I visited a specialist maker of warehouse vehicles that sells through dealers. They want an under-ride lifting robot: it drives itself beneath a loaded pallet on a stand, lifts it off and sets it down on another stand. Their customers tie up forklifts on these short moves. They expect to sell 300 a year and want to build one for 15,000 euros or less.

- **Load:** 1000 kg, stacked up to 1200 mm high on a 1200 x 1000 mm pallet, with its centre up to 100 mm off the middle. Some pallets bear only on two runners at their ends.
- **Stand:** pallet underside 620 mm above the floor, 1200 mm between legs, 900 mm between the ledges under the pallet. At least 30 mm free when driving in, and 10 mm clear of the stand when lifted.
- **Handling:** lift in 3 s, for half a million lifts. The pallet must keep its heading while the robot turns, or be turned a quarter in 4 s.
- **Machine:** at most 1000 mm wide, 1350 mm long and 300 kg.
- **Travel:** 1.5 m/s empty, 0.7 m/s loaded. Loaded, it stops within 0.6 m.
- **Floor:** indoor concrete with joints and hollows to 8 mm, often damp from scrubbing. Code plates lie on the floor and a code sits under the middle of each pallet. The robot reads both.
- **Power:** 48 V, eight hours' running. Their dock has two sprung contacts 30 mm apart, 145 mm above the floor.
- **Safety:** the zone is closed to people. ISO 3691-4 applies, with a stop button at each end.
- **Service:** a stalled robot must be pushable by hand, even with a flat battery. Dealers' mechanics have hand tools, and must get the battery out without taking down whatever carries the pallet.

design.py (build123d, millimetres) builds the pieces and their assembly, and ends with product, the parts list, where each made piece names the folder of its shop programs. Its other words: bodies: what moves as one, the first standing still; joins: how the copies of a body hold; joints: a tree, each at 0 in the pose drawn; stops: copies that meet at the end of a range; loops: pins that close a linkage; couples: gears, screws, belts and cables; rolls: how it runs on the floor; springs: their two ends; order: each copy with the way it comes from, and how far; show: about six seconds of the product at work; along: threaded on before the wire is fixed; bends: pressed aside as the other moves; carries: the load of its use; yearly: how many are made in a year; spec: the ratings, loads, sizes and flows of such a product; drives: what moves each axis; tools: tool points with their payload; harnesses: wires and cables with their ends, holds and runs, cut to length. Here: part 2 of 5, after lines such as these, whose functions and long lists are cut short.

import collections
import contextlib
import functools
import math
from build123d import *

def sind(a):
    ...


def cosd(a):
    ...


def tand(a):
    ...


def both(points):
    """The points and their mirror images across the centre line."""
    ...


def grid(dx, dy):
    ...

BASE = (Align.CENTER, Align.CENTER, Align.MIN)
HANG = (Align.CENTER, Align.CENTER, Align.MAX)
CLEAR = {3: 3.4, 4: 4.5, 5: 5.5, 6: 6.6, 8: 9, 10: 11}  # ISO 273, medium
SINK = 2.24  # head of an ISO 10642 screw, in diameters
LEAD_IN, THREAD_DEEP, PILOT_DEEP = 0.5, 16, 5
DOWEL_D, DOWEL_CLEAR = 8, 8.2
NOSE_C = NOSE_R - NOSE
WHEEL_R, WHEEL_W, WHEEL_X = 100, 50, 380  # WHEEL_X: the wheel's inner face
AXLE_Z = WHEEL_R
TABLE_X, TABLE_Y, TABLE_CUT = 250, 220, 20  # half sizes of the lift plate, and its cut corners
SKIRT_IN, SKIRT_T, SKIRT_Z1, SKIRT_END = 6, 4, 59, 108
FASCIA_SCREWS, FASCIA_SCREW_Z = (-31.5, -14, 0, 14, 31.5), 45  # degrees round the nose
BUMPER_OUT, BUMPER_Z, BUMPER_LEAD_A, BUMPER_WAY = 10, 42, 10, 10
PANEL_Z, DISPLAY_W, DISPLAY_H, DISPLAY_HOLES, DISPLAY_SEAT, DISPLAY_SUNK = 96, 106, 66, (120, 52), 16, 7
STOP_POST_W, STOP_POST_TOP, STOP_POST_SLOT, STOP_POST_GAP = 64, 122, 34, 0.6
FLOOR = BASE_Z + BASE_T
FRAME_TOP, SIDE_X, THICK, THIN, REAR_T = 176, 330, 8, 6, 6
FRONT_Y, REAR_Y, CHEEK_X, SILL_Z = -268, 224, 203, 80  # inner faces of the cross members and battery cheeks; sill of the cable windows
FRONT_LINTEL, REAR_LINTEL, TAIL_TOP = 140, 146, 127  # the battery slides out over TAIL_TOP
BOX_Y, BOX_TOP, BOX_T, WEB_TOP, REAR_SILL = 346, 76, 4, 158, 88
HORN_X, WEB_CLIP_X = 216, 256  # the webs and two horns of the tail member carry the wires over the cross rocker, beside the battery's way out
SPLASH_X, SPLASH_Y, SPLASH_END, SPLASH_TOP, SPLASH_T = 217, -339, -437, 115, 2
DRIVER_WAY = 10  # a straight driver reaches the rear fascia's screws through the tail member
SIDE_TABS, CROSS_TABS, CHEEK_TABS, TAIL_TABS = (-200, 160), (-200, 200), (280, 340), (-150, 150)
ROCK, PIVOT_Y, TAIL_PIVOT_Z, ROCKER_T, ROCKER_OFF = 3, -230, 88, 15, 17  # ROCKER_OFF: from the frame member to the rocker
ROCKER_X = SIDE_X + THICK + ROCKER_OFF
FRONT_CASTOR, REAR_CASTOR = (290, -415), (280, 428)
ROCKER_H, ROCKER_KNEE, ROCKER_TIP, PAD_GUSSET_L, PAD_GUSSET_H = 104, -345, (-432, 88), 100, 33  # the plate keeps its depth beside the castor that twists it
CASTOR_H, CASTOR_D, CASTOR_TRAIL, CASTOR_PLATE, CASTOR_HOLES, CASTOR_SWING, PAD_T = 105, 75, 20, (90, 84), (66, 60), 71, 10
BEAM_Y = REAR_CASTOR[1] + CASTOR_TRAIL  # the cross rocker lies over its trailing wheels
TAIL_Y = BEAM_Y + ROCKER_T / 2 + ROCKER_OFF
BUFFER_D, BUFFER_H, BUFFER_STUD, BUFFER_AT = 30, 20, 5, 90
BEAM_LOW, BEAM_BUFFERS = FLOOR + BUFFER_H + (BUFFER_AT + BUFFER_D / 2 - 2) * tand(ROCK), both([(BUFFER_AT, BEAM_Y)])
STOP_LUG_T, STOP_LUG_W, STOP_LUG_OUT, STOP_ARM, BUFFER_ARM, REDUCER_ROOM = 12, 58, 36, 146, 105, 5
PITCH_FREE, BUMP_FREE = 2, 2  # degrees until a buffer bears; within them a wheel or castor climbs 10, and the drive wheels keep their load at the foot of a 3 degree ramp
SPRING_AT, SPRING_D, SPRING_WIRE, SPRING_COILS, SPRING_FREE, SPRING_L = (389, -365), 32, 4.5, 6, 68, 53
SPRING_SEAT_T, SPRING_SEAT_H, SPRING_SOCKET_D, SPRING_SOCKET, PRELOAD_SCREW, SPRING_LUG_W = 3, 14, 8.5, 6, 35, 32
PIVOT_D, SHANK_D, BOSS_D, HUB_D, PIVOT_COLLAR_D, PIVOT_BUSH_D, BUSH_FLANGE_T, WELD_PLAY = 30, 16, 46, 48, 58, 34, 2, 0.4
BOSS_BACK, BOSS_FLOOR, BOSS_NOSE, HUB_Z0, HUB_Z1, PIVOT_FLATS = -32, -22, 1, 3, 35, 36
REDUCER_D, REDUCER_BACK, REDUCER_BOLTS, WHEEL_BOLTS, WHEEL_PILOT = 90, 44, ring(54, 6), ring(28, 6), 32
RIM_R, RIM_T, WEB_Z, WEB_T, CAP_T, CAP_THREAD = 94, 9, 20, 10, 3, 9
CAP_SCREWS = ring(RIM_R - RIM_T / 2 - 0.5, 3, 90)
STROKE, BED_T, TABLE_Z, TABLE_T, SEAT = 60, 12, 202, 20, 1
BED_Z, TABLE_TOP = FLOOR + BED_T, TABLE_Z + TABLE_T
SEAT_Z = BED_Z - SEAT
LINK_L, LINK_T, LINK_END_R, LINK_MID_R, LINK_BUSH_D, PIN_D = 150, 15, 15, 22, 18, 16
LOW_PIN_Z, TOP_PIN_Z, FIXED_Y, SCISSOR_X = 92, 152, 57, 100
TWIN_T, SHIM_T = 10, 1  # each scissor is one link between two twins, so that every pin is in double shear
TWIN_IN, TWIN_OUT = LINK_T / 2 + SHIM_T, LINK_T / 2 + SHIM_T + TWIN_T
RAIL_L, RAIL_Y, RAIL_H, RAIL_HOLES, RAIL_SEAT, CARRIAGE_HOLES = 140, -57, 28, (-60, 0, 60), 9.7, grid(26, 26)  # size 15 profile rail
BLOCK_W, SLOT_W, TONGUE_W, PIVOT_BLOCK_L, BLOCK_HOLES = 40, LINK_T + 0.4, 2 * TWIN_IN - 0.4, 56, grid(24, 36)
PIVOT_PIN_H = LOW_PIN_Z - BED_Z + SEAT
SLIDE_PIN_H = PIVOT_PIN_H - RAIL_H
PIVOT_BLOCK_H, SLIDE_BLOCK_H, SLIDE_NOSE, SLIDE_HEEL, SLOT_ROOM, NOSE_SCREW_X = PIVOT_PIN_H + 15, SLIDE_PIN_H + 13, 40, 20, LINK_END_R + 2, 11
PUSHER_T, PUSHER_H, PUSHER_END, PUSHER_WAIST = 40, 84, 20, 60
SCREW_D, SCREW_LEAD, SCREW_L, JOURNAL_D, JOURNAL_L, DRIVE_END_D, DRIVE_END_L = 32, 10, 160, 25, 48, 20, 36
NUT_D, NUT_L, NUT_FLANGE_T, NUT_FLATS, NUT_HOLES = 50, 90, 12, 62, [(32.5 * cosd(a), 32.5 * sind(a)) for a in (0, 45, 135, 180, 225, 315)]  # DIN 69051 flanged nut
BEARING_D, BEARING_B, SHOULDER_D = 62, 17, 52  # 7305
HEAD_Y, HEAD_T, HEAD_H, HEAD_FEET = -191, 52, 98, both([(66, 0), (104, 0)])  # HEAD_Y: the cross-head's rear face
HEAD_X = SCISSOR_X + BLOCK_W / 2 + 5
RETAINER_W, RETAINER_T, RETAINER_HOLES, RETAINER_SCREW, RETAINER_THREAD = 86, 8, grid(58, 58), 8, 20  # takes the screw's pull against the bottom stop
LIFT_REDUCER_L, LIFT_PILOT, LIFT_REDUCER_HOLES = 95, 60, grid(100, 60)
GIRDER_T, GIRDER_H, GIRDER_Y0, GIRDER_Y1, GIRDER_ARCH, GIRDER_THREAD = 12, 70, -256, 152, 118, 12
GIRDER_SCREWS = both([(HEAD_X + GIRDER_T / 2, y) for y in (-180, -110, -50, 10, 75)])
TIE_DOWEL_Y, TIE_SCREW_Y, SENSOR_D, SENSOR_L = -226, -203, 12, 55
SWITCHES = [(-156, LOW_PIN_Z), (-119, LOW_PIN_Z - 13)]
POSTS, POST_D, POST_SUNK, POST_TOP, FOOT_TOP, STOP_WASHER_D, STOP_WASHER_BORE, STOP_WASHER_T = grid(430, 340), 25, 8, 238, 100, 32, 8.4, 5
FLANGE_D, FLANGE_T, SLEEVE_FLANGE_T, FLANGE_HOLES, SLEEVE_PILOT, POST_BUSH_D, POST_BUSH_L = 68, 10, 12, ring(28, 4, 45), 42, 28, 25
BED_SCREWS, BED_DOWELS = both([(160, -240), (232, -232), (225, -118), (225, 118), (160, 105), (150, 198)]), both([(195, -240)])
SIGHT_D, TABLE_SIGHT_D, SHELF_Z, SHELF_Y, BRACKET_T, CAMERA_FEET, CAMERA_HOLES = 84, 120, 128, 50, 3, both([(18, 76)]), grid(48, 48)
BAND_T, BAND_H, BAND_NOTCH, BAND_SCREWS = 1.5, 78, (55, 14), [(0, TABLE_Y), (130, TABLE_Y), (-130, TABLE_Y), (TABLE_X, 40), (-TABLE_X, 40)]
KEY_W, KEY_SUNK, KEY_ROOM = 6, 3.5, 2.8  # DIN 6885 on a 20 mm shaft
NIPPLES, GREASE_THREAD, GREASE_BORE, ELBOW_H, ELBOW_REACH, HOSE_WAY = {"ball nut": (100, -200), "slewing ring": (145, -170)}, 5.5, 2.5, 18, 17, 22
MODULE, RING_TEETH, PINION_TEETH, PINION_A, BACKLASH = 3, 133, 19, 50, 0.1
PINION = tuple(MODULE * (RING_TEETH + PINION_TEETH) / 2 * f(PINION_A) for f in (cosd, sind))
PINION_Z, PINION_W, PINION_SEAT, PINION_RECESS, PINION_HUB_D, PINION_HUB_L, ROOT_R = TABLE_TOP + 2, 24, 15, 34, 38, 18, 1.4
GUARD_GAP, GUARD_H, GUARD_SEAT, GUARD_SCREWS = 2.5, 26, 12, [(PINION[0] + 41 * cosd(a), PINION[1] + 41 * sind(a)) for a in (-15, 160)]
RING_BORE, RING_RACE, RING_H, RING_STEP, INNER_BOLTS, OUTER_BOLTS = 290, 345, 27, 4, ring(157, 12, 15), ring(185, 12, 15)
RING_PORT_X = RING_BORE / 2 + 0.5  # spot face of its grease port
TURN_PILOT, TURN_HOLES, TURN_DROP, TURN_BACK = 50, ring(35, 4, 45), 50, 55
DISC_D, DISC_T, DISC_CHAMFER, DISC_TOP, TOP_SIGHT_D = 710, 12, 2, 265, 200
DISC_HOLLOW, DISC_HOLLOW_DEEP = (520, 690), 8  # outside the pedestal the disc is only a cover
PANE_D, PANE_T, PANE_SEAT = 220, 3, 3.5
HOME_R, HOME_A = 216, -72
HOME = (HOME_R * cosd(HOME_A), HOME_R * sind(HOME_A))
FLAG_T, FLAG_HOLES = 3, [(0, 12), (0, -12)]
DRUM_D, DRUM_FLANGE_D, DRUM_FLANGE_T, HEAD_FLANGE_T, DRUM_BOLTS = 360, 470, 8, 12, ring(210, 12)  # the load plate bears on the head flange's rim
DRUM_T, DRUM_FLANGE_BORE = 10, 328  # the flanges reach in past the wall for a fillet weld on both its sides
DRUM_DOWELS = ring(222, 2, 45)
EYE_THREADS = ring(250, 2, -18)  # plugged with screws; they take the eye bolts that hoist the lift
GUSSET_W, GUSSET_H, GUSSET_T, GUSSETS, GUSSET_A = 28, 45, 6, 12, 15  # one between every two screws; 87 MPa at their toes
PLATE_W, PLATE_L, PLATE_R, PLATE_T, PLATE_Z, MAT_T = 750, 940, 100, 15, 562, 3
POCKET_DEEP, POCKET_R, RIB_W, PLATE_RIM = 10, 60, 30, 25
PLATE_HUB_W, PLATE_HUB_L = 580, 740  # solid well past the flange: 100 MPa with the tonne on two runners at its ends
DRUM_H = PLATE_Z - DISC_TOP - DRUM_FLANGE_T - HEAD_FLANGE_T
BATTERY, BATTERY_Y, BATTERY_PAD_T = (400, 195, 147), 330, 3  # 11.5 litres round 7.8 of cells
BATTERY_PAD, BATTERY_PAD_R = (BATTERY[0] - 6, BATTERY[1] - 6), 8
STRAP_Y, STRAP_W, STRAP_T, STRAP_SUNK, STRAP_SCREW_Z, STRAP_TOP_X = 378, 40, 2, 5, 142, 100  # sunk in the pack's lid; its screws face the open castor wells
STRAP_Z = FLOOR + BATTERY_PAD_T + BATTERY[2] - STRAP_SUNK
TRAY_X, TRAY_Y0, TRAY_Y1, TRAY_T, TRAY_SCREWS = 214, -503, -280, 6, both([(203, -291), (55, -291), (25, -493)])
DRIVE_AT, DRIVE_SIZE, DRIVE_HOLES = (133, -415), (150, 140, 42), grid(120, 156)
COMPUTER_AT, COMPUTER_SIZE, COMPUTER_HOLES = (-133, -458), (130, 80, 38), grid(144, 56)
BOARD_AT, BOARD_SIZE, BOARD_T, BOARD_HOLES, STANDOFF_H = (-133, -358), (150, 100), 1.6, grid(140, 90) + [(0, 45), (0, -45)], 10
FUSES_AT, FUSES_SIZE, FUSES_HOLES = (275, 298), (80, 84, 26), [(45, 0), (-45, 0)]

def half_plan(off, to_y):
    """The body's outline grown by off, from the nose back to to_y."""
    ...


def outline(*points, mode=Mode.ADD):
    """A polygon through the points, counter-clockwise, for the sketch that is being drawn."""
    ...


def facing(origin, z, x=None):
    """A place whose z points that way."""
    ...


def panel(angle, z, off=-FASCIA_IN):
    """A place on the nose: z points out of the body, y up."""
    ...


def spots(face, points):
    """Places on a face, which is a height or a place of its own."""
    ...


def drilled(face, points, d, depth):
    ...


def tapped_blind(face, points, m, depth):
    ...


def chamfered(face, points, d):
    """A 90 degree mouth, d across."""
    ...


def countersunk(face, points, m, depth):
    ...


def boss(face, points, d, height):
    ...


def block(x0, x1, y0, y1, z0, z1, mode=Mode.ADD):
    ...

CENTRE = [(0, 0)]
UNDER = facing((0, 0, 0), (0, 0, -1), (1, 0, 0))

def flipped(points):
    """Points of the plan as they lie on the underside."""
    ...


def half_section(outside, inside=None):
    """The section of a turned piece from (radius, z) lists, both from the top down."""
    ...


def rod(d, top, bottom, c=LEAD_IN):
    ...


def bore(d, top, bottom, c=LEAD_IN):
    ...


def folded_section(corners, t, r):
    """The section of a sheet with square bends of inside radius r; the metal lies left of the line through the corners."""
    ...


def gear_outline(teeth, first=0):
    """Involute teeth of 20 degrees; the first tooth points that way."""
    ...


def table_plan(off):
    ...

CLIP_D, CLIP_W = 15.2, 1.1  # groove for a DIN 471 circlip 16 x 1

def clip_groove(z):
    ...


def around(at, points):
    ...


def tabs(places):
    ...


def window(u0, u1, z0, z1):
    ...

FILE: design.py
def make_front_member():
    with BuildPart() as member:
        with BuildSketch():
            outline((-SIDE_X, FLOOR), (SIDE_X, FLOOR), (SIDE_X, FRAME_TOP), (-SIDE_X, FRAME_TOP))
            tabs(CROSS_TABS)
            window(-66, 66, LOW_PIN_Z - 51, LOW_PIN_Z + 51)
            for s in (1, -1):
                window(s * 110, s * 290, SILL_Z, FRONT_LINTEL)
        extrude(amount=THIN)
    return member.part


def make_rear_member():
    with BuildPart() as member:
        with BuildSketch():
            outline((-SIDE_X, FLOOR), (SIDE_X, FLOOR), (SIDE_X, FRAME_TOP), (-SIDE_X, FRAME_TOP))
            tabs(CROSS_TABS)
            for s in (1, -1):
                window(s * 235, s * 314, REAR_SILL, REAR_LINTEL)
                window(s * 15, s * 170, 60, REAR_LINTEL)
        extrude(amount=REAR_T)
    return member.part


CHEEK_LOW, STRAP_SCREWS = 80, [(STRAP_Y + s * 10, STRAP_SCREW_Z) for s in (1, -1)]


def make_battery_cheek():
    with BuildPart() as cheek:
        with BuildSketch():
            outline((REAR_Y + REAR_T, FLOOR), (TAIL_Y, FLOOR), (TAIL_Y, CHEEK_LOW), (BEAM_Y - 16, CHEEK_LOW), (STRAP_Y + STRAP_W / 2, WEB_TOP), (BOX_Y, WEB_TOP), (BOX_Y - 30, 120), (REAR_Y + REAR_T, 120))
            tabs(CHEEK_TABS)
        extrude(amount=THIN)
        drilled(THIN, STRAP_SCREWS, 5, THIN)
    return cheek.part


def make_tail_member():
    with BuildPart() as member:
        with BuildSketch():
            right = [(CHEEK_X + THIN, FLOOR), (CHEEK_X + THIN, CHEEK_LOW), (HORN_X + 10, 115), (HORN_X + 10, WEB_TOP), (HORN_X - 10, WEB_TOP), (HORN_X - 10, 120), (190, 87), (75, TAIL_TOP)]
            outline(*right, *[(-x, z) for x, z in right[::-1]])
            tabs(TAIL_TABS)
        extrude(amount=THICK)
        drilled(THICK, [(0, TAIL_PIVOT_Z)], BOSS_D + WELD_PLAY, THICK)
        drilled(THICK, [((NOSE_C + TAIL_Y + THICK / 2) * tand(a), FASCIA_SCREW_Z) for a in FASCIA_SCREWS[1:-1]], DRIVER_WAY, THICK)
    return member.part


SHELF_THREADS = around(FUSES_AT, FUSES_HOLES)


def make_tail_shelf():
    with BuildPart() as shelf:
        block(CHEEK_X + THIN, SIDE_X, REAR_Y + REAR_T, BOX_Y, 0, BOX_T)
        drilled(BOX_T, SHELF_THREADS, 4, BOX_T)
    return shelf.part


def make_tail_web():
    """Closes the torsion box, and keeps what the rear castor throws from the fuses."""
    with BuildPart() as web:
        with BuildSketch() as side:
            outline((CHEEK_X + THIN, FLOOR), (SIDE_X, FLOOR), (SIDE_X, WEB_TOP - 40), (WEB_CLIP_X + 12, WEB_TOP), (CHEEK_X + THIN, WEB_TOP))
            fillet([v for v in side.vertices() if v.Y > FLOOR], 5)
        extrude(amount=THIN)
    return web.part


SPLASH_WALL = [(SIDE_X + THICK, SPLASH_Y), (SPLASH_X - SPLASH_T, SPLASH_Y), (SPLASH_X - SPLASH_T, SPLASH_END)]


def make_splash_wall():
    """Parts a front castor from the electrics."""
    with BuildPart() as wall:
        extrude(folded_section(SPLASH_WALL, SPLASH_T, 2 * SPLASH_T), SPLASH_TOP - FLOOR, dir=(0, 0, 1))
    return wall.part


def make_stop_post():
    """Backs the well of a stop button, so that a blow on the button goes into the frame."""
    with BuildPart() as post:
        with BuildSketch() as side:
            outline(*[(x * STOP_POST_W / 2, z) for x, z in ((-1, FLOOR), (1, FLOOR), (1, STOP_POST_TOP), (-1, STOP_POST_TOP))])
            tabs((0,))
            with Locations((0, STOP_POST_TOP)):
                SlotCenterToCenter(2 * (STOP_POST_TOP - PANEL_Z), STOP_POST_SLOT, rotation=90, mode=Mode.SUBTRACT)
            fillet(side.vertices().group_by(Axis.Y)[-1], 4)
        extrude(amount=THIN)
    return post.part


def make_skirt_rail():
    with BuildPart() as rail:
        with BuildSketch(Plane.XY.offset(FLOOR)):
            add(half_plan(-SKIRT_IN, -SKIRT_END))
            add(half_plan(-SKIRT_IN - SKIRT_T, 0), mode=Mode.SUBTRACT)
        extrude(amount=SKIRT_Z1 - FLOOR, dir=(0, 0, 1))
        for a in FASCIA_SCREWS:
            drilled(panel(a, FASCIA_SCREW_Z, 0), CENTRE, 4, 20)
        for s in (1, -1):
            drilled(panel(s * BUMPER_LEAD_A, BUMPER_Z, 0), CENTRE, BUMPER_WAY, 20)
    return rail.part


# ---------------------------------------------------------------- suspension

BOSS_OUT = [*rod(BOSS_D, BOSS_NOSE, 0, 1)[:2], (BOSS_D / 2, -THICK), (PIVOT_COLLAR_D / 2, -THICK), *rod(PIVOT_COLLAR_D, 0, BOSS_BACK, 1)[2:]]
# The pin's full diameter sits in the boss and takes the bending. Its nut, at 120 N m, draws 400 mm2 of shoulder onto the boss's floor: 95 MPa.
BOSS_IN = [*bore(PIVOT_D, BOSS_NOSE, 0)[:2], (PIVOT_D / 2, BOSS_FLOOR), *bore(SHANK_D + 1, BOSS_FLOOR, BOSS_BACK)]
HUB_OUT = [*rod(HUB_D, HUB_Z1, 0, 1)[:2], (HUB_D / 2, ROCKER_OFF), (PIVOT_COLLAR_D / 2, ROCKER_OFF), *rod(PIVOT_COLLAR_D, 0, HUB_Z0, 1)[2:]]
PIVOT_HEAD_Z, PIVOT_HEAD_D, PIVOT_TIP_Z = HUB_Z1 + BUSH_FLANGE_T + 0.3, 42, BOSS_BACK - 26
PIVOT_OUT = [*rod(PIVOT_HEAD_D, PIVOT_HEAD_Z + 5, 0, 1)[:2], (PIVOT_HEAD_D / 2, PIVOT_HEAD_Z), (PIVOT_D / 2 - 0.02, PIVOT_HEAD_Z), *rod(PIVOT_D - 0.04, 0, BOSS_FLOOR)[2:],
             (SHANK_D / 2, BOSS_FLOOR), *rod(SHANK_D, 0, PIVOT_TIP_Z, 1.5)[2:]]


def make_pivot_boss():
    with BuildPart() as pivot_boss:
        revolve(half_section(BOSS_OUT, BOSS_IN), Axis.Z)
    return pivot_boss.part


def make_rocker_hub():
    with BuildPart() as hub:
        revolve(half_section(HUB_OUT, bore(PIVOT_BUSH_D, HUB_Z1, HUB_Z0)), Axis.Z)
    return hub.part


def make_pivot_pin():
    with BuildPart() as pin:
        revolve(half_section(PIVOT_OUT), Axis.Z)
        with Locations(*[(0, s * (PIVOT_FLATS / 2 + 5), PIVOT_HEAD_Z) for s in (1, -1)]):
            Box(40, 10, 20, mode=Mode.SUBTRACT)
    return pin.part


def rocker_window():
    """Room for the stop lug and its two buffers."""
    face = STOP_LUG_T / 2 + BUFFER_H
    above, below = (face + BUFFER_ARM * tand(free) for free in (PITCH_FREE, BUMP_FREE))
    stop, near, far, end = STOP_ARM * sind(ROCK) + STOP_LUG_T / 2 * cosd(ROCK), BUFFER_ARM - BUFFER_D / 2 - 7, BUFFER_ARM + BUFFER_D / 2 + 7, STOP_ARM + 9
    with BuildSketch() as room:
        outline((near, -below), (far, -below), (far, -stop), (end, -stop), (end, stop), (far, stop), (far, above), (near, above))
        fillet(room.vertices(), 6)
    return room.sketch


def make_side_rocker():
    low, top = AXLE_Z - ROCKER_H / 2, AXLE_Z + ROCKER_H / 2
    with BuildPart() as rocker:
        with BuildSketch() as side:
            outline((0, low), (ROCKER_KNEE, low), ROCKER_TIP, (ROCKER_TIP[0], top), (0, top))
            with Locations((0, AXLE_Z)):
                Circle(68)
            fillet(side.vertices(), 8)
            with Locations((PIVOT_Y, AXLE_Z)):
                add(rocker_window(), mode=Mode.SUBTRACT)
        extrude(amount=ROCKER_T)
        drilled(ROCKER_T, [(PIVOT_Y, AXLE_Z)], HUB_D + WELD_PLAY, ROCKER_T)
        drilled(ROCKER_T, [(0, AXLE_Z)], REDUCER_D, ROCKER_T)
        drilled(ROCKER_T, around((0, AXLE_Z), REDUCER_BOLTS), CLEAR[8], ROCKER_T)
    return rocker.part


TOOLING_HOLES = both([(60, 0), (170, 16)])  # hold the rocker on the mill and in the welding jig


def make_cross_rocker():
    pad, tip = CASTOR_H + PAD_T, REAR_CASTOR[0] + CASTOR_PLATE[1] / 2 - 5
    with BuildPart() as rocker:
        with BuildSketch() as side:
            right = [(BUFFER_AT + BUFFER_D / 2 + 5, BEAM_LOW), (212, 96), (REAR_CASTOR[0] - CASTOR_PLATE[1] / 2 - 4, pad), (tip, pad), (tip, pad + 18), (222, pad + 30), (CHEEK_X + 2, TAIL_TOP)]
            outline(*right, *[(-x, z) for x, z in right[::-1]])
            fillet(side.vertices(), 8)
        extrude(amount=ROCKER_T)
        drilled(ROCKER_T, [(0, TAIL_PIVOT_Z)], HUB_D + WELD_PLAY, ROCKER_T)
        drilled(ROCKER_T, around((0, TAIL_PIVOT_Z), TOOLING_HOLES), CLEAR[8], ROCKER_T)
    return rocker.part


def make_front_pad():
    """Butts on the rocker's inner face. Drawn about the castor's axis."""
    x, y, reach = CASTOR_PLATE[0] / 2, CASTOR_PLATE[1] / 2, ROCKER_X - FRONT_CASTOR[0]
    with BuildPart() as pad:
        with BuildSketch() as plan:
            outline((-x, -y), (x, -y), (reach, ROCKER_TIP[0] - FRONT_CASTOR[1]), (reach, y), (-x, y))
            fillet([v for v in plan.vertices() if v.X < reach - 1], 10)
        extrude(amount=PAD_T)
        drilled(PAD_T, grid(*CASTOR_HOLES), 8, PAD_T)
    return pad.part


def make_pad_gusset():
    with BuildPart() as gusset:
        with BuildSketch():
            outline((6, 0), (PAD_GUSSET_L, 0), (PAD_GUSSET_L, 6), (20, PAD_GUSSET_H), (0, PAD_GUSSET_H), (0, 6))
        extrude(amount=THICK)
    return gusset.part


def make_rear_pad():
    with BuildPart() as pad:
        with BuildSketch():
            RectangleRounded(*CASTOR_PLATE, 10)
        extrude(amount=PAD_T)
        drilled(PAD_T, grid(*CASTOR_HOLES), 8, PAD_T)
    return pad.part


def make_spring_lug():
    """Drawn about the spring's axis."""
    with BuildPart() as lug:
        with BuildSketch():
            Circle(SPRING_LUG_W / 2)
            Rectangle(SPRING_AT[0] - ROCKER_X - ROCKER_T, SPRING_LUG_W, align=(Align.MAX, Align.CENTER))
        extrude(amount=PAD_T)
        drilled(PAD_T, CENTRE, 8, PAD_T)
    return lug.part


SPRING_BORE = SPRING_D - 2 * SPRING_WIRE
SPRING_SEAT = [*rod(SPRING_BORE - 1, SPRING_SEAT_H, 0, 2)[:2], ((SPRING_BORE - 1) / 2, SPRING_SEAT_T), *rod(SPRING_D + 2, SPRING_SEAT_T, 0)]


def make_spring_seat():
    """The lower one is screwed to the base plate; the upper one takes the tip of the preload screw in its socket."""
    with BuildPart() as seat:
        revolve(half_section(SPRING_SEAT), Axis.Z)
        drilled(SPRING_SEAT_H, CENTRE, 5, SPRING_SEAT_H)
        drilled(UNDER, CENTRE, SPRING_SOCKET_D, SPRING_SOCKET)
    return seat.part


def make_traction_spring():
    return make_sleeve(SPRING_BORE, SPRING_D, SPRING_L)


# ---------------------------------------------------------------- wheels

WHEEL_OUT = rod(2 * RIM_R, WHEEL_W, 0)
KEY_GROOVES, KEY_GROOVE_W, KEY_GROOVE_DEEP = (40, 28, 16), 6, 1  # key the tread to the rim
RIM = [WHEEL_OUT[1], *[p for z in KEY_GROOVES for p in ((RIM_R, z), (RIM_R - KEY_GROOVE_DEEP, z), (RIM_R - KEY_GROOVE_DEEP, z - KEY_GROOVE_W), (RIM_R, z - KEY_GROOVE_W))], WHEEL_OUT[2]]
WHEEL_IN = [(RIM_R - RIM_T + 0.5, WHEEL_W), (RIM_R - RIM_T, WHEEL_W - 0.5), (RIM_R - RIM_T, WEB_Z + WEB_T + 4), (RIM_R - RIM_T - 4, WEB_Z + WEB_T), *bore(WHEEL_PILOT, WEB_Z + WEB_T, WEB_Z),
            (RIM_R - RIM_T - 4, WEB_Z), (RIM_R - RIM_T, WEB_Z - 4), (RIM_R - RIM_T, 0.5), (RIM_R - RIM_T + 0.5, 0)]


def make_wheel_hub():
    with BuildPart() as hub:
        revolve(half_section([WHEEL_OUT[0], *RIM, WHEEL_OUT[3]], WHEEL_IN), Axis.Z)
        drilled(WEB_Z + WEB_T, WHEEL_BOLTS, CLEAR[8], WEB_T)
        tapped_blind(WHEEL_W, CAP_SCREWS, 3, CAP_THREAD)
    return hub.part


TREAD_OUT = [(WHEEL_R - 2.5, WHEEL_W - 0.5), (WHEEL_R, WHEEL_W - 3), (WHEEL_R, 3), (WHEEL_R - 2.5, 0.5)]


def make_tread():
    with BuildPart() as tread:
        revolve(half_section(TREAD_OUT, RIM), Axis.Z)
    return tread.part


def make_wheel_cap():
    with BuildPart() as cap:
        Cylinder(RIM_R + 1, CAP_T, align=BASE)
        countersunk(CAP_T, CAP_SCREWS, 3, CAP_T)
    return cap.part


# ---------------------------------------------------------------- lift


def seats(bed=False):
    """Shallow seats whose shoulders line up the rails and the pivot blocks. In the bed, girders and cross-head stand on the same milled level."""
    with BuildSketch() as plan:
        with Locations(*both([(SCISSOR_X, RAIL_Y)])):
            RectangleRounded(15.1, RAIL_L + 12, 5.5)
        with Locations(*both([(SCISSOR_X, FIXED_Y)])):
            RectangleRounded(BLOCK_W + 0.1, PIVOT_BLOCK_L + 12, 5.5)
        if bed:
            with Locations(*both([(HEAD_X + GIRDER_T / 2, (GIRDER_Y0 + GIRDER_Y1) / 2)])):
                RectangleRounded(GIRDER_T + 2, GIRDER_Y1 - GIRDER_Y0 + 20, 5.5)
            with Locations((0, HEAD_Y + 1)):
                Rectangle(2 * HEAD_X, HEAD_Y - GIRDER_Y0 + 11, align=(Align.CENTER, Align.MAX))
    return plan.sketch


RAIL_SCREWS, BLOCK_SCREWS = both([(SCISSOR_X, RAIL_Y + y) for y in RAIL_HOLES]), both(around((SCISSOR_X, FIXED_Y), BLOCK_HOLES))
POST_SCREWS = [p for at in POSTS for p in around(at, FLANGE_HOLES)]
HEAD_SCREWS = around((0, HEAD_Y - HEAD_T / 2), HEAD_FEET)
POST_SEAT_D, SENSOR_HOLE = POST_D + 0.03, SENSOR_D + 0.5
BED_THREADS = {4: RAIL_SCREWS, 5: CAMERA_FEET, 6: POST_SCREWS, 8: BED_SCREWS}
BED_HOLES = {CLEAR[8]: BLOCK_SCREWS + HEAD_SCREWS, CLEAR[6]: GIRDER_SCREWS}
TABLE_THREADS, HOSE_HOLE = {4: RAIL_SCREWS + GUARD_SCREWS, 6: list(NIPPLES.values()), 8: INNER_BOLTS}, (RING_PORT_X - ELBOW_H, 0)
BLOCK_THREAD, NOSE_THREAD, TIE_THREAD, BAND_THREAD = 19, 12, 18, 9


def make_lift_bed():
    with BuildPart() as bed:
        with BuildSketch() as plan:
            right = [(TABLE_X, -258), (TABLE_X, -100), (160, -70), (160, 70), (TABLE_X, 100), (TABLE_X, 212)]
            outline(*right, *[(-x, y) for x, y in right[::-1]])
            fillet(plan.vertices(), 12)
            Circle(SIGHT_D / 2, mode=Mode.SUBTRACT)
        extrude(amount=BED_T)
        extrude(Pos(0, 0, BED_T) * seats(bed=True), -SEAT, mode=Mode.SUBTRACT)
        for m, points in (*BED_THREADS.items(), *BED_HOLES.items(), (DOWEL_D, BED_DOWELS), (POST_SEAT_D, POSTS)):
            drilled(BED_T, points, m, BED_T)
    return bed.part


def band_screw_places(off=0):
    return [Rot(0, 0, turn) * facing((x, y, TABLE_T / 2), (0, 1, 0) if y == TABLE_Y else (x / TABLE_X, 0, 0)) * Pos(0, 0, off) for turn in (0, 180) for x, y in BAND_SCREWS]


def make_lift_plate():
    with BuildPart() as table:
        extrude(table_plan(0), TABLE_T)
        extrude(seats(), SEAT, mode=Mode.SUBTRACT)
        for m, points in (*TABLE_THREADS.items(), (SLEEVE_PILOT, POSTS), (TURN_PILOT, [PINION]), (SENSOR_HOLE, [HOME]), (HOSE_WAY, [HOSE_HOLE]), (TABLE_SIGHT_D, CENTRE)):
            drilled(TABLE_T, points, m, TABLE_T)
        drilled(TABLE_T, BLOCK_SCREWS, CLEAR[8], TABLE_T)
        drilled(TABLE_T, POST_SCREWS, CLEAR[6], TABLE_T)
        countersunk(TABLE_T, around(PINION, TURN_HOLES), 5, TABLE_T)
        for place in band_screw_places():
            tapped_blind(place, CENTRE, 4, BAND_THREAD)
    return table.part


LINK_EYES = [(k * LINK_L / 2, 0) for k in (-1, 0, 1)]
LINK_BORES, TWIN_BORES = [LINK_BUSH_D] * 3, [PIN_D, PIN_D, LINK_BUSH_D]  # the twins hold two pins fast, and are bushed on the anchor pin


def link_blank(thickness, eyes):
    lean = math.degrees(math.asin((LINK_MID_R - LINK_END_R) / (LINK_L / 2)))
    (ex, ey), (mx, my) = (LINK_L / 2 + LINK_END_R * sind(lean), LINK_END_R * cosd(lean)), (LINK_MID_R * sind(lean), LINK_MID_R * cosd(lean))
    with BuildPart() as link:
        with BuildSketch():
            with BuildLine():
                for s in (1, -1):
                    ThreePointArc((s * ex, ey), (s * (LINK_L / 2 + LINK_END_R), 0), (s * ex, -ey))
                    ThreePointArc((-mx, s * my), (0, s * LINK_MID_R), (mx, s * my))
                    Line((s * mx, my), (s * ex, ey))
                    Line((s * mx, -my), (s * ex, -ey))
            make_face()
        extrude(amount=thickness, dir=(0, 0, 1))
        for at, d in zip(LINK_EYES, eyes):
            drilled(thickness, [at], d, thickness)
            chamfered(thickness, [at], d + 2 * LEAD_IN)
    return link.part


def make_scissor_link():
    return link_blank(LINK_T, LINK_BORES)


def make_twin_link():
    return link_blank(TWIN_T, TWIN_BORES)


TIE_EYES, TIE_SENSORS = [(FIXED_Y, 0), (TIE_DOWEL_Y, 0)], [(y, z - LOW_PIN_Z) for y, z in SWITCHES]


def make_lift_girder(stock=0):
    """Stiffens the bed, so that the posts stay upright, and leads the screw's thrust back to the fixed pin. Drawn about the height of the pins."""
    foot, top = -PIVOT_PIN_H, GIRDER_H - PIVOT_PIN_H
    with BuildPart() as girder:
        with BuildSketch() as side:
            outline((GIRDER_Y0, foot - stock), (GIRDER_Y1, foot - stock), (GIRDER_Y1, foot + 35), (GIRDER_Y1 - 60, top), (GIRDER_Y0, top))
            fillet([v for v in side.vertices() if v.Y > foot], 10)
            with Locations((GIRDER_ARCH, foot)):
                RectangleRounded(44, 40, 10, mode=Mode.SUBTRACT)  # the cameras' cables pass here
        extrude(amount=GIRDER_T)
        drilled(GIRDER_T, TIE_EYES, PIN_D, GIRDER_T)
        drilled(GIRDER_T, [(TIE_SCREW_Y, 0)], CLEAR[8], GIRDER_T)
        drilled(GIRDER_T, TIE_SENSORS, SENSOR_D, GIRDER_T)
        if not stock:
            tapped_blind(facing((0, foot, GIRDER_T / 2), (0, -1, 0)), [(y, 0) for _, y in GIRDER_SCREWS[::2]], 6, GIRDER_THREAD)
    return girder.part

def pin_bore(height):
    side = facing((BLOCK_W / 2, 0, height), (1, 0, 0))
    drilled(side, CENTRE, PIN_D, BLOCK_W)
    chamfered(side, CENTRE, PIN_D + 2 * LEAD_IN)


def make_pivot_block():
    with BuildPart() as fork:
        Box(BLOCK_W, PIVOT_BLOCK_L, PIVOT_BLOCK_H, align=BASE)
        with Locations((0, 0, PIVOT_PIN_H - SLOT_ROOM)):
            Box(SLOT_W, PIVOT_BLOCK_L, PIVOT_BLOCK_H, align=BASE, mode=Mode.SUBTRACT)
        pin_bore(PIVOT_PIN_H)
        tapped_blind(UNDER, BLOCK_HOLES, 8, BLOCK_THREAD)
    return fork.part


def tongue(length, pin_h, d):
    """Stands between the twin links, with an eye d across."""
    side = facing((TONGUE_W / 2, 0, pin_h), (1, 0, 0))
    block(-TONGUE_W / 2, TONGUE_W / 2, -length / 2, length / 2, 0, pin_h + LINK_END_R)
    drilled(side, CENTRE, d, TONGUE_W)
    chamfered(side, CENTRE, d + 2 * LEAD_IN)


def make_pivot_lug():
    with BuildPart() as lug:
        Box(BLOCK_W, PIVOT_BLOCK_L, PIVOT_PIN_H - SLOT_ROOM, align=BASE)
        tongue(PIVOT_BLOCK_L, PIVOT_PIN_H, PIN_D)
        tapped_blind(UNDER, BLOCK_HOLES, 8, BLOCK_THREAD)
    return lug.part


def make_slide_lug():
    with BuildPart() as lug:
        Box(BLOCK_W, 2 * SLIDE_HEEL, SLIDE_PIN_H - SLOT_ROOM, align=BASE)
        tongue(2 * SLIDE_HEEL, SLIDE_PIN_H, LINK_BUSH_D)
        drilled(SLIDE_PIN_H, CARRIAGE_HOLES, CLEAR[4], SLIDE_PIN_H)
    return lug.part


def slide_slot():
    with BuildSketch() as slot:
        with Locations((0, SLIDE_HEEL)):
            RectangleRounded(SLOT_W, 2 * (SLIDE_HEEL + SLOT_ROOM + 3), 5.5)
    return slot.sketch


def make_slide_block():
    with BuildPart() as fork:
        block(-BLOCK_W / 2, BLOCK_W / 2, -SLIDE_NOSE, SLIDE_HEEL, 0, SLIDE_BLOCK_H)
        extrude(Pos(0, 0, SLIDE_PIN_H - SLOT_ROOM) * slide_slot(), SLIDE_BLOCK_H, mode=Mode.SUBTRACT)
        pin_bore(SLIDE_PIN_H)
        drilled(SLIDE_BLOCK_H, CARRIAGE_HOLES, CLEAR[4], SLIDE_BLOCK_H)
        tapped_blind(facing((0, -SLIDE_NOSE, SLIDE_PIN_H), (0, -1, 0)), both([(NOSE_SCREW_X, 0)]), 8, NOSE_THREAD)
    return fork.part


FORK_GRIP, CROSS_GRIP, ANCHOR_GRIP = BLOCK_W + 0.2, 2 * TWIN_OUT + 0.2, HEAD_X + GIRDER_T - SCISSOR_X + TWIN_OUT + 0.2


def link_pin_outside(grip, stock=0):
    """The neck under the head is pressed into the first eye against turning; the bush runs on the shank. Both are ground."""
    r, neck, length = PIN_D / 2 - 0.015 + stock, PIN_D / 2 + 0.015 + stock, (TWIN_T if grip == CROSS_GRIP else GIRDER_T) - 2
    return [(11, 4), (11.5, 3.5), (11.5, 0), (neck, 0), (neck, -length), (r, -length - 1.5), (r, -grip - 3 + stock), (r - 1 - stock, -grip - 4)]


def make_link_pin(grip):
    with BuildPart() as pin:
        revolve(half_section(link_pin_outside(grip)), Axis.Z)
        clip_groove(-grip)
    return pin.part


def make_fork_pin():
    return make_link_pin(FORK_GRIP)


def make_cross_pin():
    return make_link_pin(CROSS_GRIP)


def make_anchor_pin():
    return make_link_pin(ANCHOR_GRIP)


PUSHER_X, PUSHER_SCREWS = SCISSOR_X + BLOCK_W / 2, both([(SCISSOR_X + s * NOSE_SCREW_X, 0) for s in (1, -1)])


def make_pusher():
    """Drawn with the ball screw along z and the nut's seat on top."""
    with BuildPart() as pusher:
        with BuildSketch():
            right = [(PUSHER_WAIST, -PUSHER_H / 2), (PUSHER_WAIST, -PUSHER_END), (PUSHER_X, -PUSHER_END), (PUSHER_X, PUSHER_H / 2)]
            outline(*right, *[(-x, y) for x, y in right[::-1]])
        extrude(amount=PUSHER_T)
        drilled(PUSHER_T, CENTRE, NUT_D, PUSHER_T)
        chamfered(PUSHER_T, CENTRE, NUT_D + 2 * LEAD_IN)
        drilled(PUSHER_T, PUSHER_SCREWS, CLEAR[8], PUSHER_T)
        tapped_blind(PUSHER_T, NUT_HOLES, 8, THREAD_DEEP)
    return pusher.part


HEAD_DROP, DOWEL_SUNK = LOW_PIN_Z - SEAT_Z, 20


def make_cross_head():
    """Drawn with the ball screw along z; the bearings go in from below, the reducer sits on top."""
    with BuildPart() as head:
        block(-HEAD_X, HEAD_X, -HEAD_DROP, HEAD_H - HEAD_DROP, 0, HEAD_T)
        drilled(HEAD_T, CENTRE, SHOULDER_D, HEAD_T)
        for face, d, depth in ((UNDER, BEARING_D, 2 * BEARING_B), (HEAD_T, LIFT_PILOT, PILOT_DEEP)):
            drilled(face, CENTRE, d, depth)
            chamfered(face, CENTRE, d + 2 * LEAD_IN)
        tapped_blind(UNDER, RETAINER_HOLES, RETAINER_SCREW, RETAINER_THREAD)
        tapped_blind(HEAD_T, LIFT_REDUCER_HOLES, 6, THREAD_DEEP)
        tapped_blind(facing((0, -HEAD_DROP, HEAD_T / 2), (0, -1, 0)), HEAD_FEET, 8, THREAD_DEEP)
        for s in (1, -1):
            drilled(facing((s * HEAD_X, 0, HEAD_Y - TIE_DOWEL_Y), (s, 0, 0)), CENTRE, PIN_D, DOWEL_SUNK + 1.5)
            drilled(facing((s * HEAD_X, 0, HEAD_Y - TIE_DOWEL_Y), (s, 0, 0)), CENTRE, PIN_D - 0.25, DOWEL_SUNK + 2)
            tapped_blind(facing((s * HEAD_X, 0, HEAD_Y - TIE_SCREW_Y), (s, 0, 0)), CENTRE, 8, TIE_THREAD)
    return head.part


def make_bearing_retainer():
    with BuildPart() as retainer:
        with BuildSketch():
            RectangleRounded(RETAINER_W, RETAINER_W, 10)
            Circle(SHOULDER_D / 2, mode=Mode.SUBTRACT)
        extrude(amount=RETAINER_T)
        countersunk(RETAINER_T, RETAINER_HOLES, RETAINER_SCREW, RETAINER_T)
    return retainer.part


POST_L, POST_THREAD, FOOT_H, SLEEVE_L = POST_TOP - BED_Z + POST_SUNK, 19, FOOT_TOP - BED_Z, TABLE_Z - FOOT_TOP
FOOT_OUT = [(19, FOOT_H), (20, FOOT_H - 1), (20, FLANGE_T + 1), (21, FLANGE_T), *rod(FLANGE_D, FLANGE_T, 0)]
FOOT_IN = bore(POST_D - 0.04, FOOT_H, 0)  # press fit
STOP_SEAT = TABLE_Z - POST_TOP + STROKE  # the shoulder that meets the stop washer
POST_PLAY, SLEEVE_FLOAT = 0.1, 0.25  # the sleeves stand on their posts when they are screwed to the plate, from above
SLEEVE_OUT = [(21, SLEEVE_L), (22, SLEEVE_L - 1), (22, SLEEVE_FLANGE_T), *rod(FLANGE_D, SLEEVE_FLANGE_T, 0), (SLEEVE_PILOT / 2 - SLEEVE_FLOAT, 0), (SLEEVE_PILOT / 2 - SLEEVE_FLOAT, -5), (SLEEVE_PILOT / 2 - 1, -6)]
SLEEVE_IN = [*bore(POST_BUSH_D, SLEEVE_L, STOP_SEAT), (17, STOP_SEAT), (17, -5.5), (17.5, -6)]
POST_SEAT = FOOT_H + POST_SUNK
POST_OUT = [*rod(POST_D - POST_PLAY, POST_L, 0, 1)[:2], ((POST_D - POST_PLAY) / 2, POST_SEAT), (POST_D / 2, POST_SEAT), *rod(POST_D, POST_L, 0, 1)[2:]]


def make_guide_post():
    with BuildPart() as post:
        revolve(half_section(POST_OUT), Axis.Z)
        tapped_blind(POST_L, CENTRE, 8, POST_THREAD)
    return post.part


def make_post_foot():
    with BuildPart() as foot:
        revolve(half_section(FOOT_OUT, FOOT_IN), Axis.Z)
        drilled(FLANGE_T, FLANGE_HOLES, CLEAR[6], FLANGE_T)
    return foot.part


def make_guide_sleeve():
    with BuildPart() as sleeve:
        revolve(half_section(SLEEVE_OUT, SLEEVE_IN), Axis.Z)
        drilled(SLEEVE_FLANGE_T, FLANGE_HOLES, 6, SLEEVE_FLANGE_T)
    return sleeve.part


def make_stop_washer():
    with BuildPart() as washer:
        Cylinder(STOP_WASHER_D / 2, STOP_WASHER_T, align=BASE)
        Hole(STOP_WASHER_BORE / 2)
    return washer.part


CAMERA_BRACKET, CAMERA_BRACKET_W = [(-32, SHELF_Z), (SHELF_Y, SHELF_Z), (SHELF_Y, BED_Z), (SHELF_Y + 38, BED_Z)], 62


def make_camera_bracket():
    with BuildPart() as bracket:
        extrude(Plane.YZ * folded_section(CAMERA_BRACKET, BRACKET_T, BRACKET_T), CAMERA_BRACKET_W / 2, both=True)
        drilled(SHELF_Z + BRACKET_T, CAMERA_HOLES, CLEAR[4], BRACKET_T)
        drilled(BED_Z + BRACKET_T, CAMERA_FEET, CLEAR[5], BRACKET_T)
        drilled(facing((0, SHELF_Y + BRACKET_T, SHELF_Z - 24), (0, 1, 0)), CENTRE, 24, BRACKET_T)
    return bracket.part


BAND = [(-TABLE_X, 0.5), (-TABLE_X, TABLE_Y), (TABLE_X, TABLE_Y), (TABLE_X, 0.5)]


def make_guard_band():
    """Keeps fingers from the scissors under the lift plate; fully raised, its edge still lies below the deck, and its notches below the coamings."""
    with BuildPart() as band:
        extrude(Pos(0, 0, TABLE_T) * folded_section(BAND, BAND_T, 2 * BAND_T), -BAND_H)
        block(-2 * TABLE_X, 2 * TABLE_X, 0, BAND_NOTCH[0], TABLE_T - BAND_H, TABLE_T - BAND_H + BAND_NOTCH[1], Mode.SUBTRACT)  # clears the wheel motors as they rock
        for place in band_screw_places(BAND_T)[:len(BAND_SCREWS)]:
            drilled(place, CENTRE, 5, BAND_T)
    return band.part


def make_pinion_guard():
    """Stands round the pinion and before both nips of the mesh. Drawn about the turntable's axis."""
    inside = MODULE * (PINION_TEETH + 2) / 2 + GUARD_GAP
    with BuildPart() as guard:
        with BuildSketch() as plan:
            with Locations(PINION):
                Circle(inside + 8)
            with Locations(*GUARD_SCREWS):
                Circle(7)
            with Locations(PINION):
                Circle(inside, mode=Mode.SUBTRACT)
            Circle(MODULE * (RING_TEETH + 2) / 2 + GUARD_GAP, mode=Mode.SUBTRACT)
            fillet(plan.vertices().sort_by_distance((*PINION, 0))[:2], 1.5)
        extrude(amount=GUARD_H)
        drilled(GUARD_H, GUARD_SCREWS, CLEAR[4], GUARD_H)
        drilled(GUARD_H, GUARD_SCREWS, 8, GUARD_H - GUARD_SEAT)
    return guard.part


# ---------------------------------------------------------------- turntable and pedestal

PINION_HUB = [(PINION_HUB_D / 2 + 1, 0), (PINION_HUB_D / 2, -1), *rod(PINION_HUB_D, 0, -PINION_HUB_L)[2:]]
PINION_IN = [(PINION_RECESS / 2 + 0.5, PINION_W), (PINION_RECESS / 2, PINION_W - 0.5), (PINION_RECESS / 2, PINION_SEAT), *bore(DRIVE_END_D, PINION_SEAT, -PINION_HUB_L)]


def make_pinion():
    with BuildPart() as pinion:
        with BuildSketch() as teeth:
            add(gear_outline(PINION_TEETH))
            fillet(teeth.vertices().group_by(SortBy.DISTANCE, tol_digits=2)[0], ROOT_R)
        extrude(amount=PINION_W, dir=(0, 0, 1))
        revolve(half_section(PINION_HUB), Axis.Z)
        revolve(half_section(PINION_IN), Axis.Z, mode=Mode.SUBTRACT)
        block(0, DRIVE_END_D / 2 + KEY_ROOM, -KEY_W / 2, KEY_W / 2, -PINION_HUB_L, PINION_W, Mode.SUBTRACT)
    return pinion.part


FLAGS = [Rot(0, 0, HOME_A + turn) * Pos(HOME_R, 0) for turn in (0, 180)]
FLAG_SCREWS = [tuple(at.position)[:2] for flag in FLAGS for at in spots(flag, FLAG_HOLES)]
FLAG_THREAD = 7


def disc_hollow():
    with BuildSketch() as hollow:
        Circle(DISC_HOLLOW[1] / 2)
        Circle(DISC_HOLLOW[0] / 2, mode=Mode.SUBTRACT)
    return hollow.sketch


def make_turntable_disc():
    with BuildPart() as disc:
        Cylinder(DISC_D / 2, DISC_T, align=BASE)
        chamfer(disc.edges().sort_by(Axis.Z)[-1], DISC_CHAMFER)
        Hole(TOP_SIGHT_D / 2)
        extrude(disc_hollow(), DISC_HOLLOW_DEEP, mode=Mode.SUBTRACT)
        countersunk(DISC_T, OUTER_BOLTS, 8, DISC_T)
        drilled(DISC_T, DRUM_BOLTS + DRUM_DOWELS + EYE_THREADS, 8, DISC_T)
        tapped_blind(UNDER, flipped(FLAG_SCREWS), 3, FLAG_THREAD)
    return disc.part


def make_home_flag():
    with BuildPart() as flag:
        with BuildSketch():
            RectangleRounded(20, 40, 3)
        extrude(amount=FLAG_T)
        countersunk(UNDER, FLAG_HOLES, 3, FLAG_T)
    return flag.part


def make_drum():
    with BuildPart() as drum:
        Cylinder(DRUM_D / 2, DRUM_H, align=BASE)
        Hole(DRUM_D / 2 - DRUM_T)
    return drum.part


def make_foot_flange():
    with BuildPart() as flange:
        Cylinder(DRUM_FLANGE_D / 2, DRUM_FLANGE_T, align=BASE)
        Hole(DRUM_FLANGE_BORE / 2)
        drilled(DRUM_FLANGE_T, DRUM_BOLTS, CLEAR[8], DRUM_FLANGE_T)
        drilled(DRUM_FLANGE_T, DRUM_DOWELS, DOWEL_CLEAR, DRUM_FLANGE_T)
    return flange.part


def make_head_flange():
    with BuildPart() as flange:
        Cylinder(DRUM_FLANGE_D / 2, HEAD_FLANGE_T, align=BASE)
        Hole(DRUM_FLANGE_BORE / 2)
        drilled(HEAD_FLANGE_T, DRUM_BOLTS, 8, HEAD_FLANGE_T)
    return flange.part


def make_gusset():
    with BuildPart() as gusset:
        with BuildSketch():
            outline((5, 0), (GUSSET_W, 0), (GUSSET_W, 4), (4, GUSSET_H), (0, GUSSET_H), (0, 5))
        extrude(amount=GUSSET_T)
    return gusset.part


def plate_pockets():
    with BuildSketch() as pockets:
        RectangleRounded(PLATE_W - 2 * PLATE_RIM, PLATE_L - 2 * PLATE_RIM, POCKET_R)
        SlotOverall(PLATE_HUB_L, PLATE_HUB_W, rotation=90, mode=Mode.SUBTRACT)
        for a in range(0, 180, 30):
            Rectangle(2 * PLATE_L, RIB_W, rotation=a, mode=Mode.SUBTRACT)
        fillet([v for v in pockets.vertices() if any(abs(abs(v.Y * cosd(a) - v.X * sind(a)) - RIB_W / 2) < 0.01 for a in range(0, 180, 30))], 15)
    return pockets.sketch


def make_load_plate():
    with BuildPart() as plate:
        with BuildSketch():
            RectangleRounded(PLATE_W, PLATE_L, PLATE_R)
            Circle(TOP_SIGHT_D / 2, mode=Mode.SUBTRACT)  # for the upward camera
        extrude(amount=PLATE_T)
        extrude(plate_pockets(), POCKET_DEEP, mode=Mode.SUBTRACT)
        countersunk(PLATE_T, DRUM_BOLTS, 8, PLATE_T)
        drilled(PLATE_T, CENTRE, PANE_D + 1, PANE_SEAT)
    return plate.part


def make_sight_pane():
    """Closes the shaft over the upward camera, flush with the load plate, where it can be wiped."""
    with BuildPart() as pane:
        Cylinder(PANE_D / 2, PANE_T, align=BASE)
    return pane.part


def make_load_mat():
    with BuildPart() as mat:
        with BuildSketch():
            RectangleRounded(PLATE_W - 10, PLATE_L - 10, PLATE_R - 5)
            Circle(DRUM_FLANGE_D / 2, mode=Mode.SUBTRACT)
        extrude(amount=MAT_T)
    return mat.part


# ---------------------------------------------------------------- carriers of the electrics

TRAY_THREADS = {4: around(DRIVE_AT, DRIVE_HOLES) + around(COMPUTER_AT, COMPUTER_HOLES), 3: around(BOARD_AT, BOARD_HOLES)}


def make_heat_plate():
    with BuildPart() as tray:
        with BuildSketch():
            with Locations((0, (TRAY_Y0 + TRAY_Y1) / 2)):
                RectangleRounded(2 * TRAY_X, TRAY_Y1 - TRAY_Y0, 8)
        extrude(amount=TRAY_T)
        drilled(TRAY_T, TRAY_SCREWS, CLEAR[5], TRAY_T)
        for m, points in TRAY_THREADS.items():
            drilled(TRAY_T, points, m, TRAY_T)
    return tray.part


def make_control_board():
    with BuildPart() as board:
        with BuildSketch():
            Rectangle(*BOARD_SIZE)
        extrude(amount=BOARD_T)
        drilled(BOARD_T, BOARD_HOLES, 3.2, BOARD_T)
    return board.part


STRAP_X = CHEEK_X + THIN
STRAP = [(-STRAP_X, STRAP_SCREW_Z - 12), (-STRAP_X, STRAP_Z), (STRAP_X, STRAP_Z), (STRAP_X, STRAP_SCREW_Z - 12)]


def make_battery_strap():
    with BuildPart() as strap:
        extrude(Plane.XZ * folded_section(STRAP, STRAP_T, STRAP_T), STRAP_W / 2, both=True)
        drilled(STRAP_Z + STRAP_T, both([(STRAP_TOP_X, 0)]), 6, STRAP_T)
        for s in (1, -1):
            drilled(facing((s * (STRAP_X + STRAP_T), 0, STRAP_SCREW_Z), (s, 0, 0)), [(y - STRAP_Y, 0) for y, _ in STRAP_SCREWS], 6, STRAP_T)
    return strap.part


def make_battery_pad():
    with BuildPart() as pad:
        with BuildSketch():
            RectangleRounded(*BATTERY_PAD, BATTERY_PAD_R)
        extrude(amount=BATTERY_PAD_T)
    return pad.part


# ---------------------------------------------------------------- bought: fasteners and bearings

CAP_HEAD = {3: (5.5, 2.5), 4: (7, 3), 5: (8.5, 4), 6: (10, 5), 8: (13, 6)}  # ISO 4762: head and key
BUTTON_HEAD = {3: (5.7, 2), 4: (7.6, 2.5), 5: (9.5, 3), 6: (10.5, 4), 8: (14, 5)}  # ISO 7380; ISO 10642 takes the same keys


def hexagon(af, z):
    with BuildSketch(Plane.XY.offset(z)) as six:
        RegularPolygon(af / 2, 6, major_radius=False)
    return six.sketch


def shank(m, length):
    return [(m / 2, 0.1 * m - length), (0.4 * m, -length)]


def make_cap_screw(m, length):
    head, key = CAP_HEAD[m]
    with BuildPart() as screw:
        revolve(half_section([(head / 2 - 0.1 * m, m), (head / 2, 0.9 * m), (head / 2, 0), (m / 2, 0), *shank(m, length)]), Axis.Z)
        extrude(hexagon(key, m), -0.55 * m, mode=Mode.SUBTRACT)
    return screw.part


def make_button_screw(m, length):
    head, key = BUTTON_HEAD[m]
    with BuildPart() as screw:
        with BuildSketch(Plane.XZ):
            with BuildLine():
                Polyline((head / 2, 0.08 * m), (head / 2, 0), (m / 2, 0), *shank(m, length), (0, -length), (0, 0.55 * m), (0.4 * m, 0.55 * m))
                RadiusArc((0.4 * m, 0.55 * m), (head / 2, 0.08 * m), m)
            make_face()
        revolve(axis=Axis.Z)
        extrude(hexagon(key, 0.55 * m), -0.35 * m, mode=Mode.SUBTRACT)
    return screw.part


def make_countersunk_screw(m, length):
    with BuildPart() as screw:
        revolve(half_section([(SINK * m / 2, 0), (m / 2, (1 - SINK) * m / 2), *shank(m, length)]), Axis.Z)
        extrude(hexagon(BUTTON_HEAD[m][1], 0), -0.44 * m, mode=Mode.SUBTRACT)
    return screw.part


def make_tapping_screw(m, length):
    with BuildPart() as screw:
        revolve(half_section([(1.8, 2.4), (2.75, 1.4), (2.75, 0), (m / 2, 0), (m / 2, 2.3 - length), (0.3, -length)]), Axis.Z)
        for w, h in ((3, 0.7), (0.7, 3)):
            block(-w / 2, w / 2, -h / 2, h / 2, 1.1, 2.4, Mode.SUBTRACT)
    return screw.part


def make_nut(m, af, height, collar=0):
    with BuildPart() as nut:
        extrude(hexagon(af, 0), height)
        if collar:
            boss(height, CENTRE, 0.9 * af, collar)
        Hole(m / 2)
    return nut.part


def make_sleeve(inside, outside, length):
    with BuildPart() as sleeve:
        Cylinder(outside / 2, length, align=BASE)
        Hole(inside / 2)
    return sleeve.part


def make_pivot_bush():
    with BuildPart() as bush:
        Cylinder(PIVOT_BUSH_D / 2, 14, align=HANG)
        Cylinder(PIVOT_HEAD_D / 2, BUSH_FLANGE_T, align=BASE)
        Hole(PIVOT_D / 2)
    return bush.part


def make_dowel(d, length):
    with BuildPart() as dowel:
        revolve(half_section(rod(d, length, 0, d / 10)), Axis.Z)
    return dowel.part


def make_circlip():
    with BuildPart() as clip:
        with BuildSketch():
            with Locations((0, -0.4)):
                Circle(CLIP_D / 2 + 1.8)
            with Locations((0, 9)):
                RectangleRounded(9, 4.6, 1.8)
            Circle(CLIP_D / 2, mode=Mode.SUBTRACT)
            with Locations((0, 9.3)):
                Rectangle(1.2, 6, mode=Mode.SUBTRACT)
                with Locations(*both([(2.6, 0)])):
                    Circle(0.85, mode=Mode.SUBTRACT)
        extrude(amount=1)
    return clip.part


def key_plan(length, z):
    with BuildSketch(Plane.YZ.offset(DRIVE_END_D / 2 - KEY_SUNK)) as plan:
        with Locations((0, z)):
            SlotOverall(length, KEY_W, rotation=90)
    return plan.sketch


def make_key(length):
    with BuildPart() as key:
        extrude(key_plan(length, 0), KEY_W)
    return key.part


def make_standoff():
    with BuildPart() as standoff:
        extrude(hexagon(5.5, 0), STANDOFF_H)
        Cylinder(1.5, 4.5, align=HANG)
        drilled(STANDOFF_H, CENTRE, 3, 7)
    return standoff.part


def make_buffer():
    with BuildPart() as buffer:
        Cylinder(BUFFER_D / 2, BUFFER_H, align=BASE)
        fillet(buffer.edges().sort_by(Axis.Z)[-1], 2)
        Cylinder(3, BUFFER_STUD, align=HANG)
    return buffer.part


NIPPLE_HEAD, ELBOW_MOUTH = facing((0, 0, 9), (1, 0, 0)), facing((ELBOW_REACH, 0, ELBOW_H), (1, 0, 0))
RING_PORT, NUT_PORT = facing((RING_PORT_X, 0, RING_H / 2), (-1, 0, 0), (0, 0, -1)), facing((0, NUT_FLATS / 2, NUT_FLANGE_T / 2), (0, 1, 0))


def make_grease_nipple():
    with BuildPart() as nipple:
        extrude(hexagon(9, 0), 12.5)
        Cylinder(3, GREASE_THREAD, align=HANG)
        add(NIPPLE_HEAD * revolve(half_section([(2, 14), (3.25, 11.5), (3.25, 10.5), (2.3, 9), (2.3, 0)]), Axis.Z, mode=Mode.PRIVATE))  # DIN 71412 head
        drilled(UNDER * Pos(0, 0, GREASE_THREAD), CENTRE, GREASE_BORE, GREASE_THREAD + 11)
        drilled(NIPPLE_HEAD * Pos(0, 0, 14), CENTRE, 2, 14)
    return nipple.part


def make_hose_elbow():
    with BuildPart() as elbow:
        extrude(hexagon(10, 0), 6)
        Cylinder(3, GREASE_THREAD, align=HANG)
        boss(0, CENTRE, 9.5, ELBOW_H + 5)
        boss(ELBOW_MOUTH * UNDER, CENTRE, 8.5, ELBOW_REACH)
        drilled(UNDER * Pos(0, 0, GREASE_THREAD), CENTRE, GREASE_BORE, GREASE_THREAD + ELBOW_H + 2)
        drilled(ELBOW_MOUTH, CENTRE, 2, ELBOW_REACH)
    return elbow.part


def race(r, top, bottom, middle, ball):
    """The parting between the two rings of a bearing; the row of balls is drawn as a ridge."""
    return [(r, top), (r, middle + ball), (r + ball, middle), (r, middle - ball), (r, bottom)]


def make_thrust_inner_ring():
    with BuildPart() as inner:
        revolve(half_section(race(20, BEARING_B, 0, BEARING_B / 2, 5), bore(JOURNAL_D, BEARING_B, 0)), Axis.Z)
    return inner.part


def make_thrust_outer_ring():
    with BuildPart() as outer:
        revolve(half_section(rod(BEARING_D, BEARING_B, 0, 1), race(20.05, BEARING_B, 0, BEARING_B / 2, 5)), Axis.Z)
    return outer.part


def make_bearing_nut():
    with BuildPart() as nut:
        revolve(half_section(rod(38, 12, 0, 1), bore(JOURNAL_D, 12, 0)), Axis.Z)
        with PolarLocations(19, 4):
            Box(4, 5, 30, mode=Mode.SUBTRACT)
    return nut.part


def make_slewing_inner_ring():
    with BuildPart() as inner:
        revolve(half_section(race(RING_RACE / 2 - 2, RING_H, 0, (RING_H + RING_STEP) / 2, 6), bore(RING_BORE, RING_H, 0, 1)), Axis.Z)
        drilled(RING_H, INNER_BOLTS, CLEAR[8], RING_H)
        drilled(RING_H, INNER_BOLTS, 15, 9)
        for place, d, depth in ((RING_PORT * Pos(0, 0, 2), 14, 2), (RING_PORT, 6, 8), (RING_PORT, GREASE_BORE, RING_RACE - RING_BORE)):
            drilled(place, CENTRE, d, depth)
    return inner.part


def make_slewing_gear_ring():
    top = RING_H + RING_STEP
    with BuildPart() as outer:
        extrude(Pos(0, 0, RING_STEP) * gear_outline(RING_TEETH, PINION_A * (1 + PINION_TEETH / RING_TEETH)), RING_H - 6, dir=(0, 0, 1))
        boss(RING_STEP, CENTRE, MODULE * (RING_TEETH - 3), RING_H)
        revolve(half_section(race(RING_RACE / 2 - 1.9, top, RING_STEP, top / 2, 6)), Axis.Z, mode=Mode.SUBTRACT)
        drilled(top, OUTER_BOLTS, 8, 18)
    return outer.part


def rail_section(play):
    w, n, h = 7.5 + play, 5.5 + play, 15
    right = [(w, -play), (w, 0.45 * h), (n, 0.58 * h), (n, 0.68 * h), (w, 0.8 * h), (w, h + play)]
    with BuildSketch(Plane.XZ) as profile:
        outline(*right, *[(-x, z) for x, z in right[::-1]])
    return profile.sketch


def make_rail():
    with BuildPart() as rail:
        extrude(rail_section(0), RAIL_L / 2, both=True)
        drilled(15, [(0, y) for y in RAIL_HOLES], CLEAR[4], 15)
        drilled(15, [(0, y) for y in RAIL_HOLES], 7.5, 15 - RAIL_SEAT)
    return rail.part


def make_carriage():
    with BuildPart() as carriage:
        block(-17, 17, -19.7, 19.7, 4.3, RAIL_H)
        block(-16.5, 16.5, -30.7, 30.7, 4.8, RAIL_H - 1)
        extrude(rail_section(0.05), RAIL_L / 2, both=True, mode=Mode.SUBTRACT)
        drilled(RAIL_H, CARRIAGE_HOLES, 4, 5)
    return carriage.part


SCREW_KEY_L, SCREW_KEY_Z, PINION_KEY_L = 25, JOURNAL_L + DRIVE_END_L / 2 + 2, 32


def make_pinion_key():
    """Its square end lies on z = 0. It bears over 29 x 2.5: 46 MPa at rated torque, 118 at peak."""
    with BuildPart() as key:
        extrude(key_plan(2 * PINION_KEY_L, 0), KEY_W)
        split(bisect_by=Plane.XY, keep=Keep.BOTTOM)
    return key.part
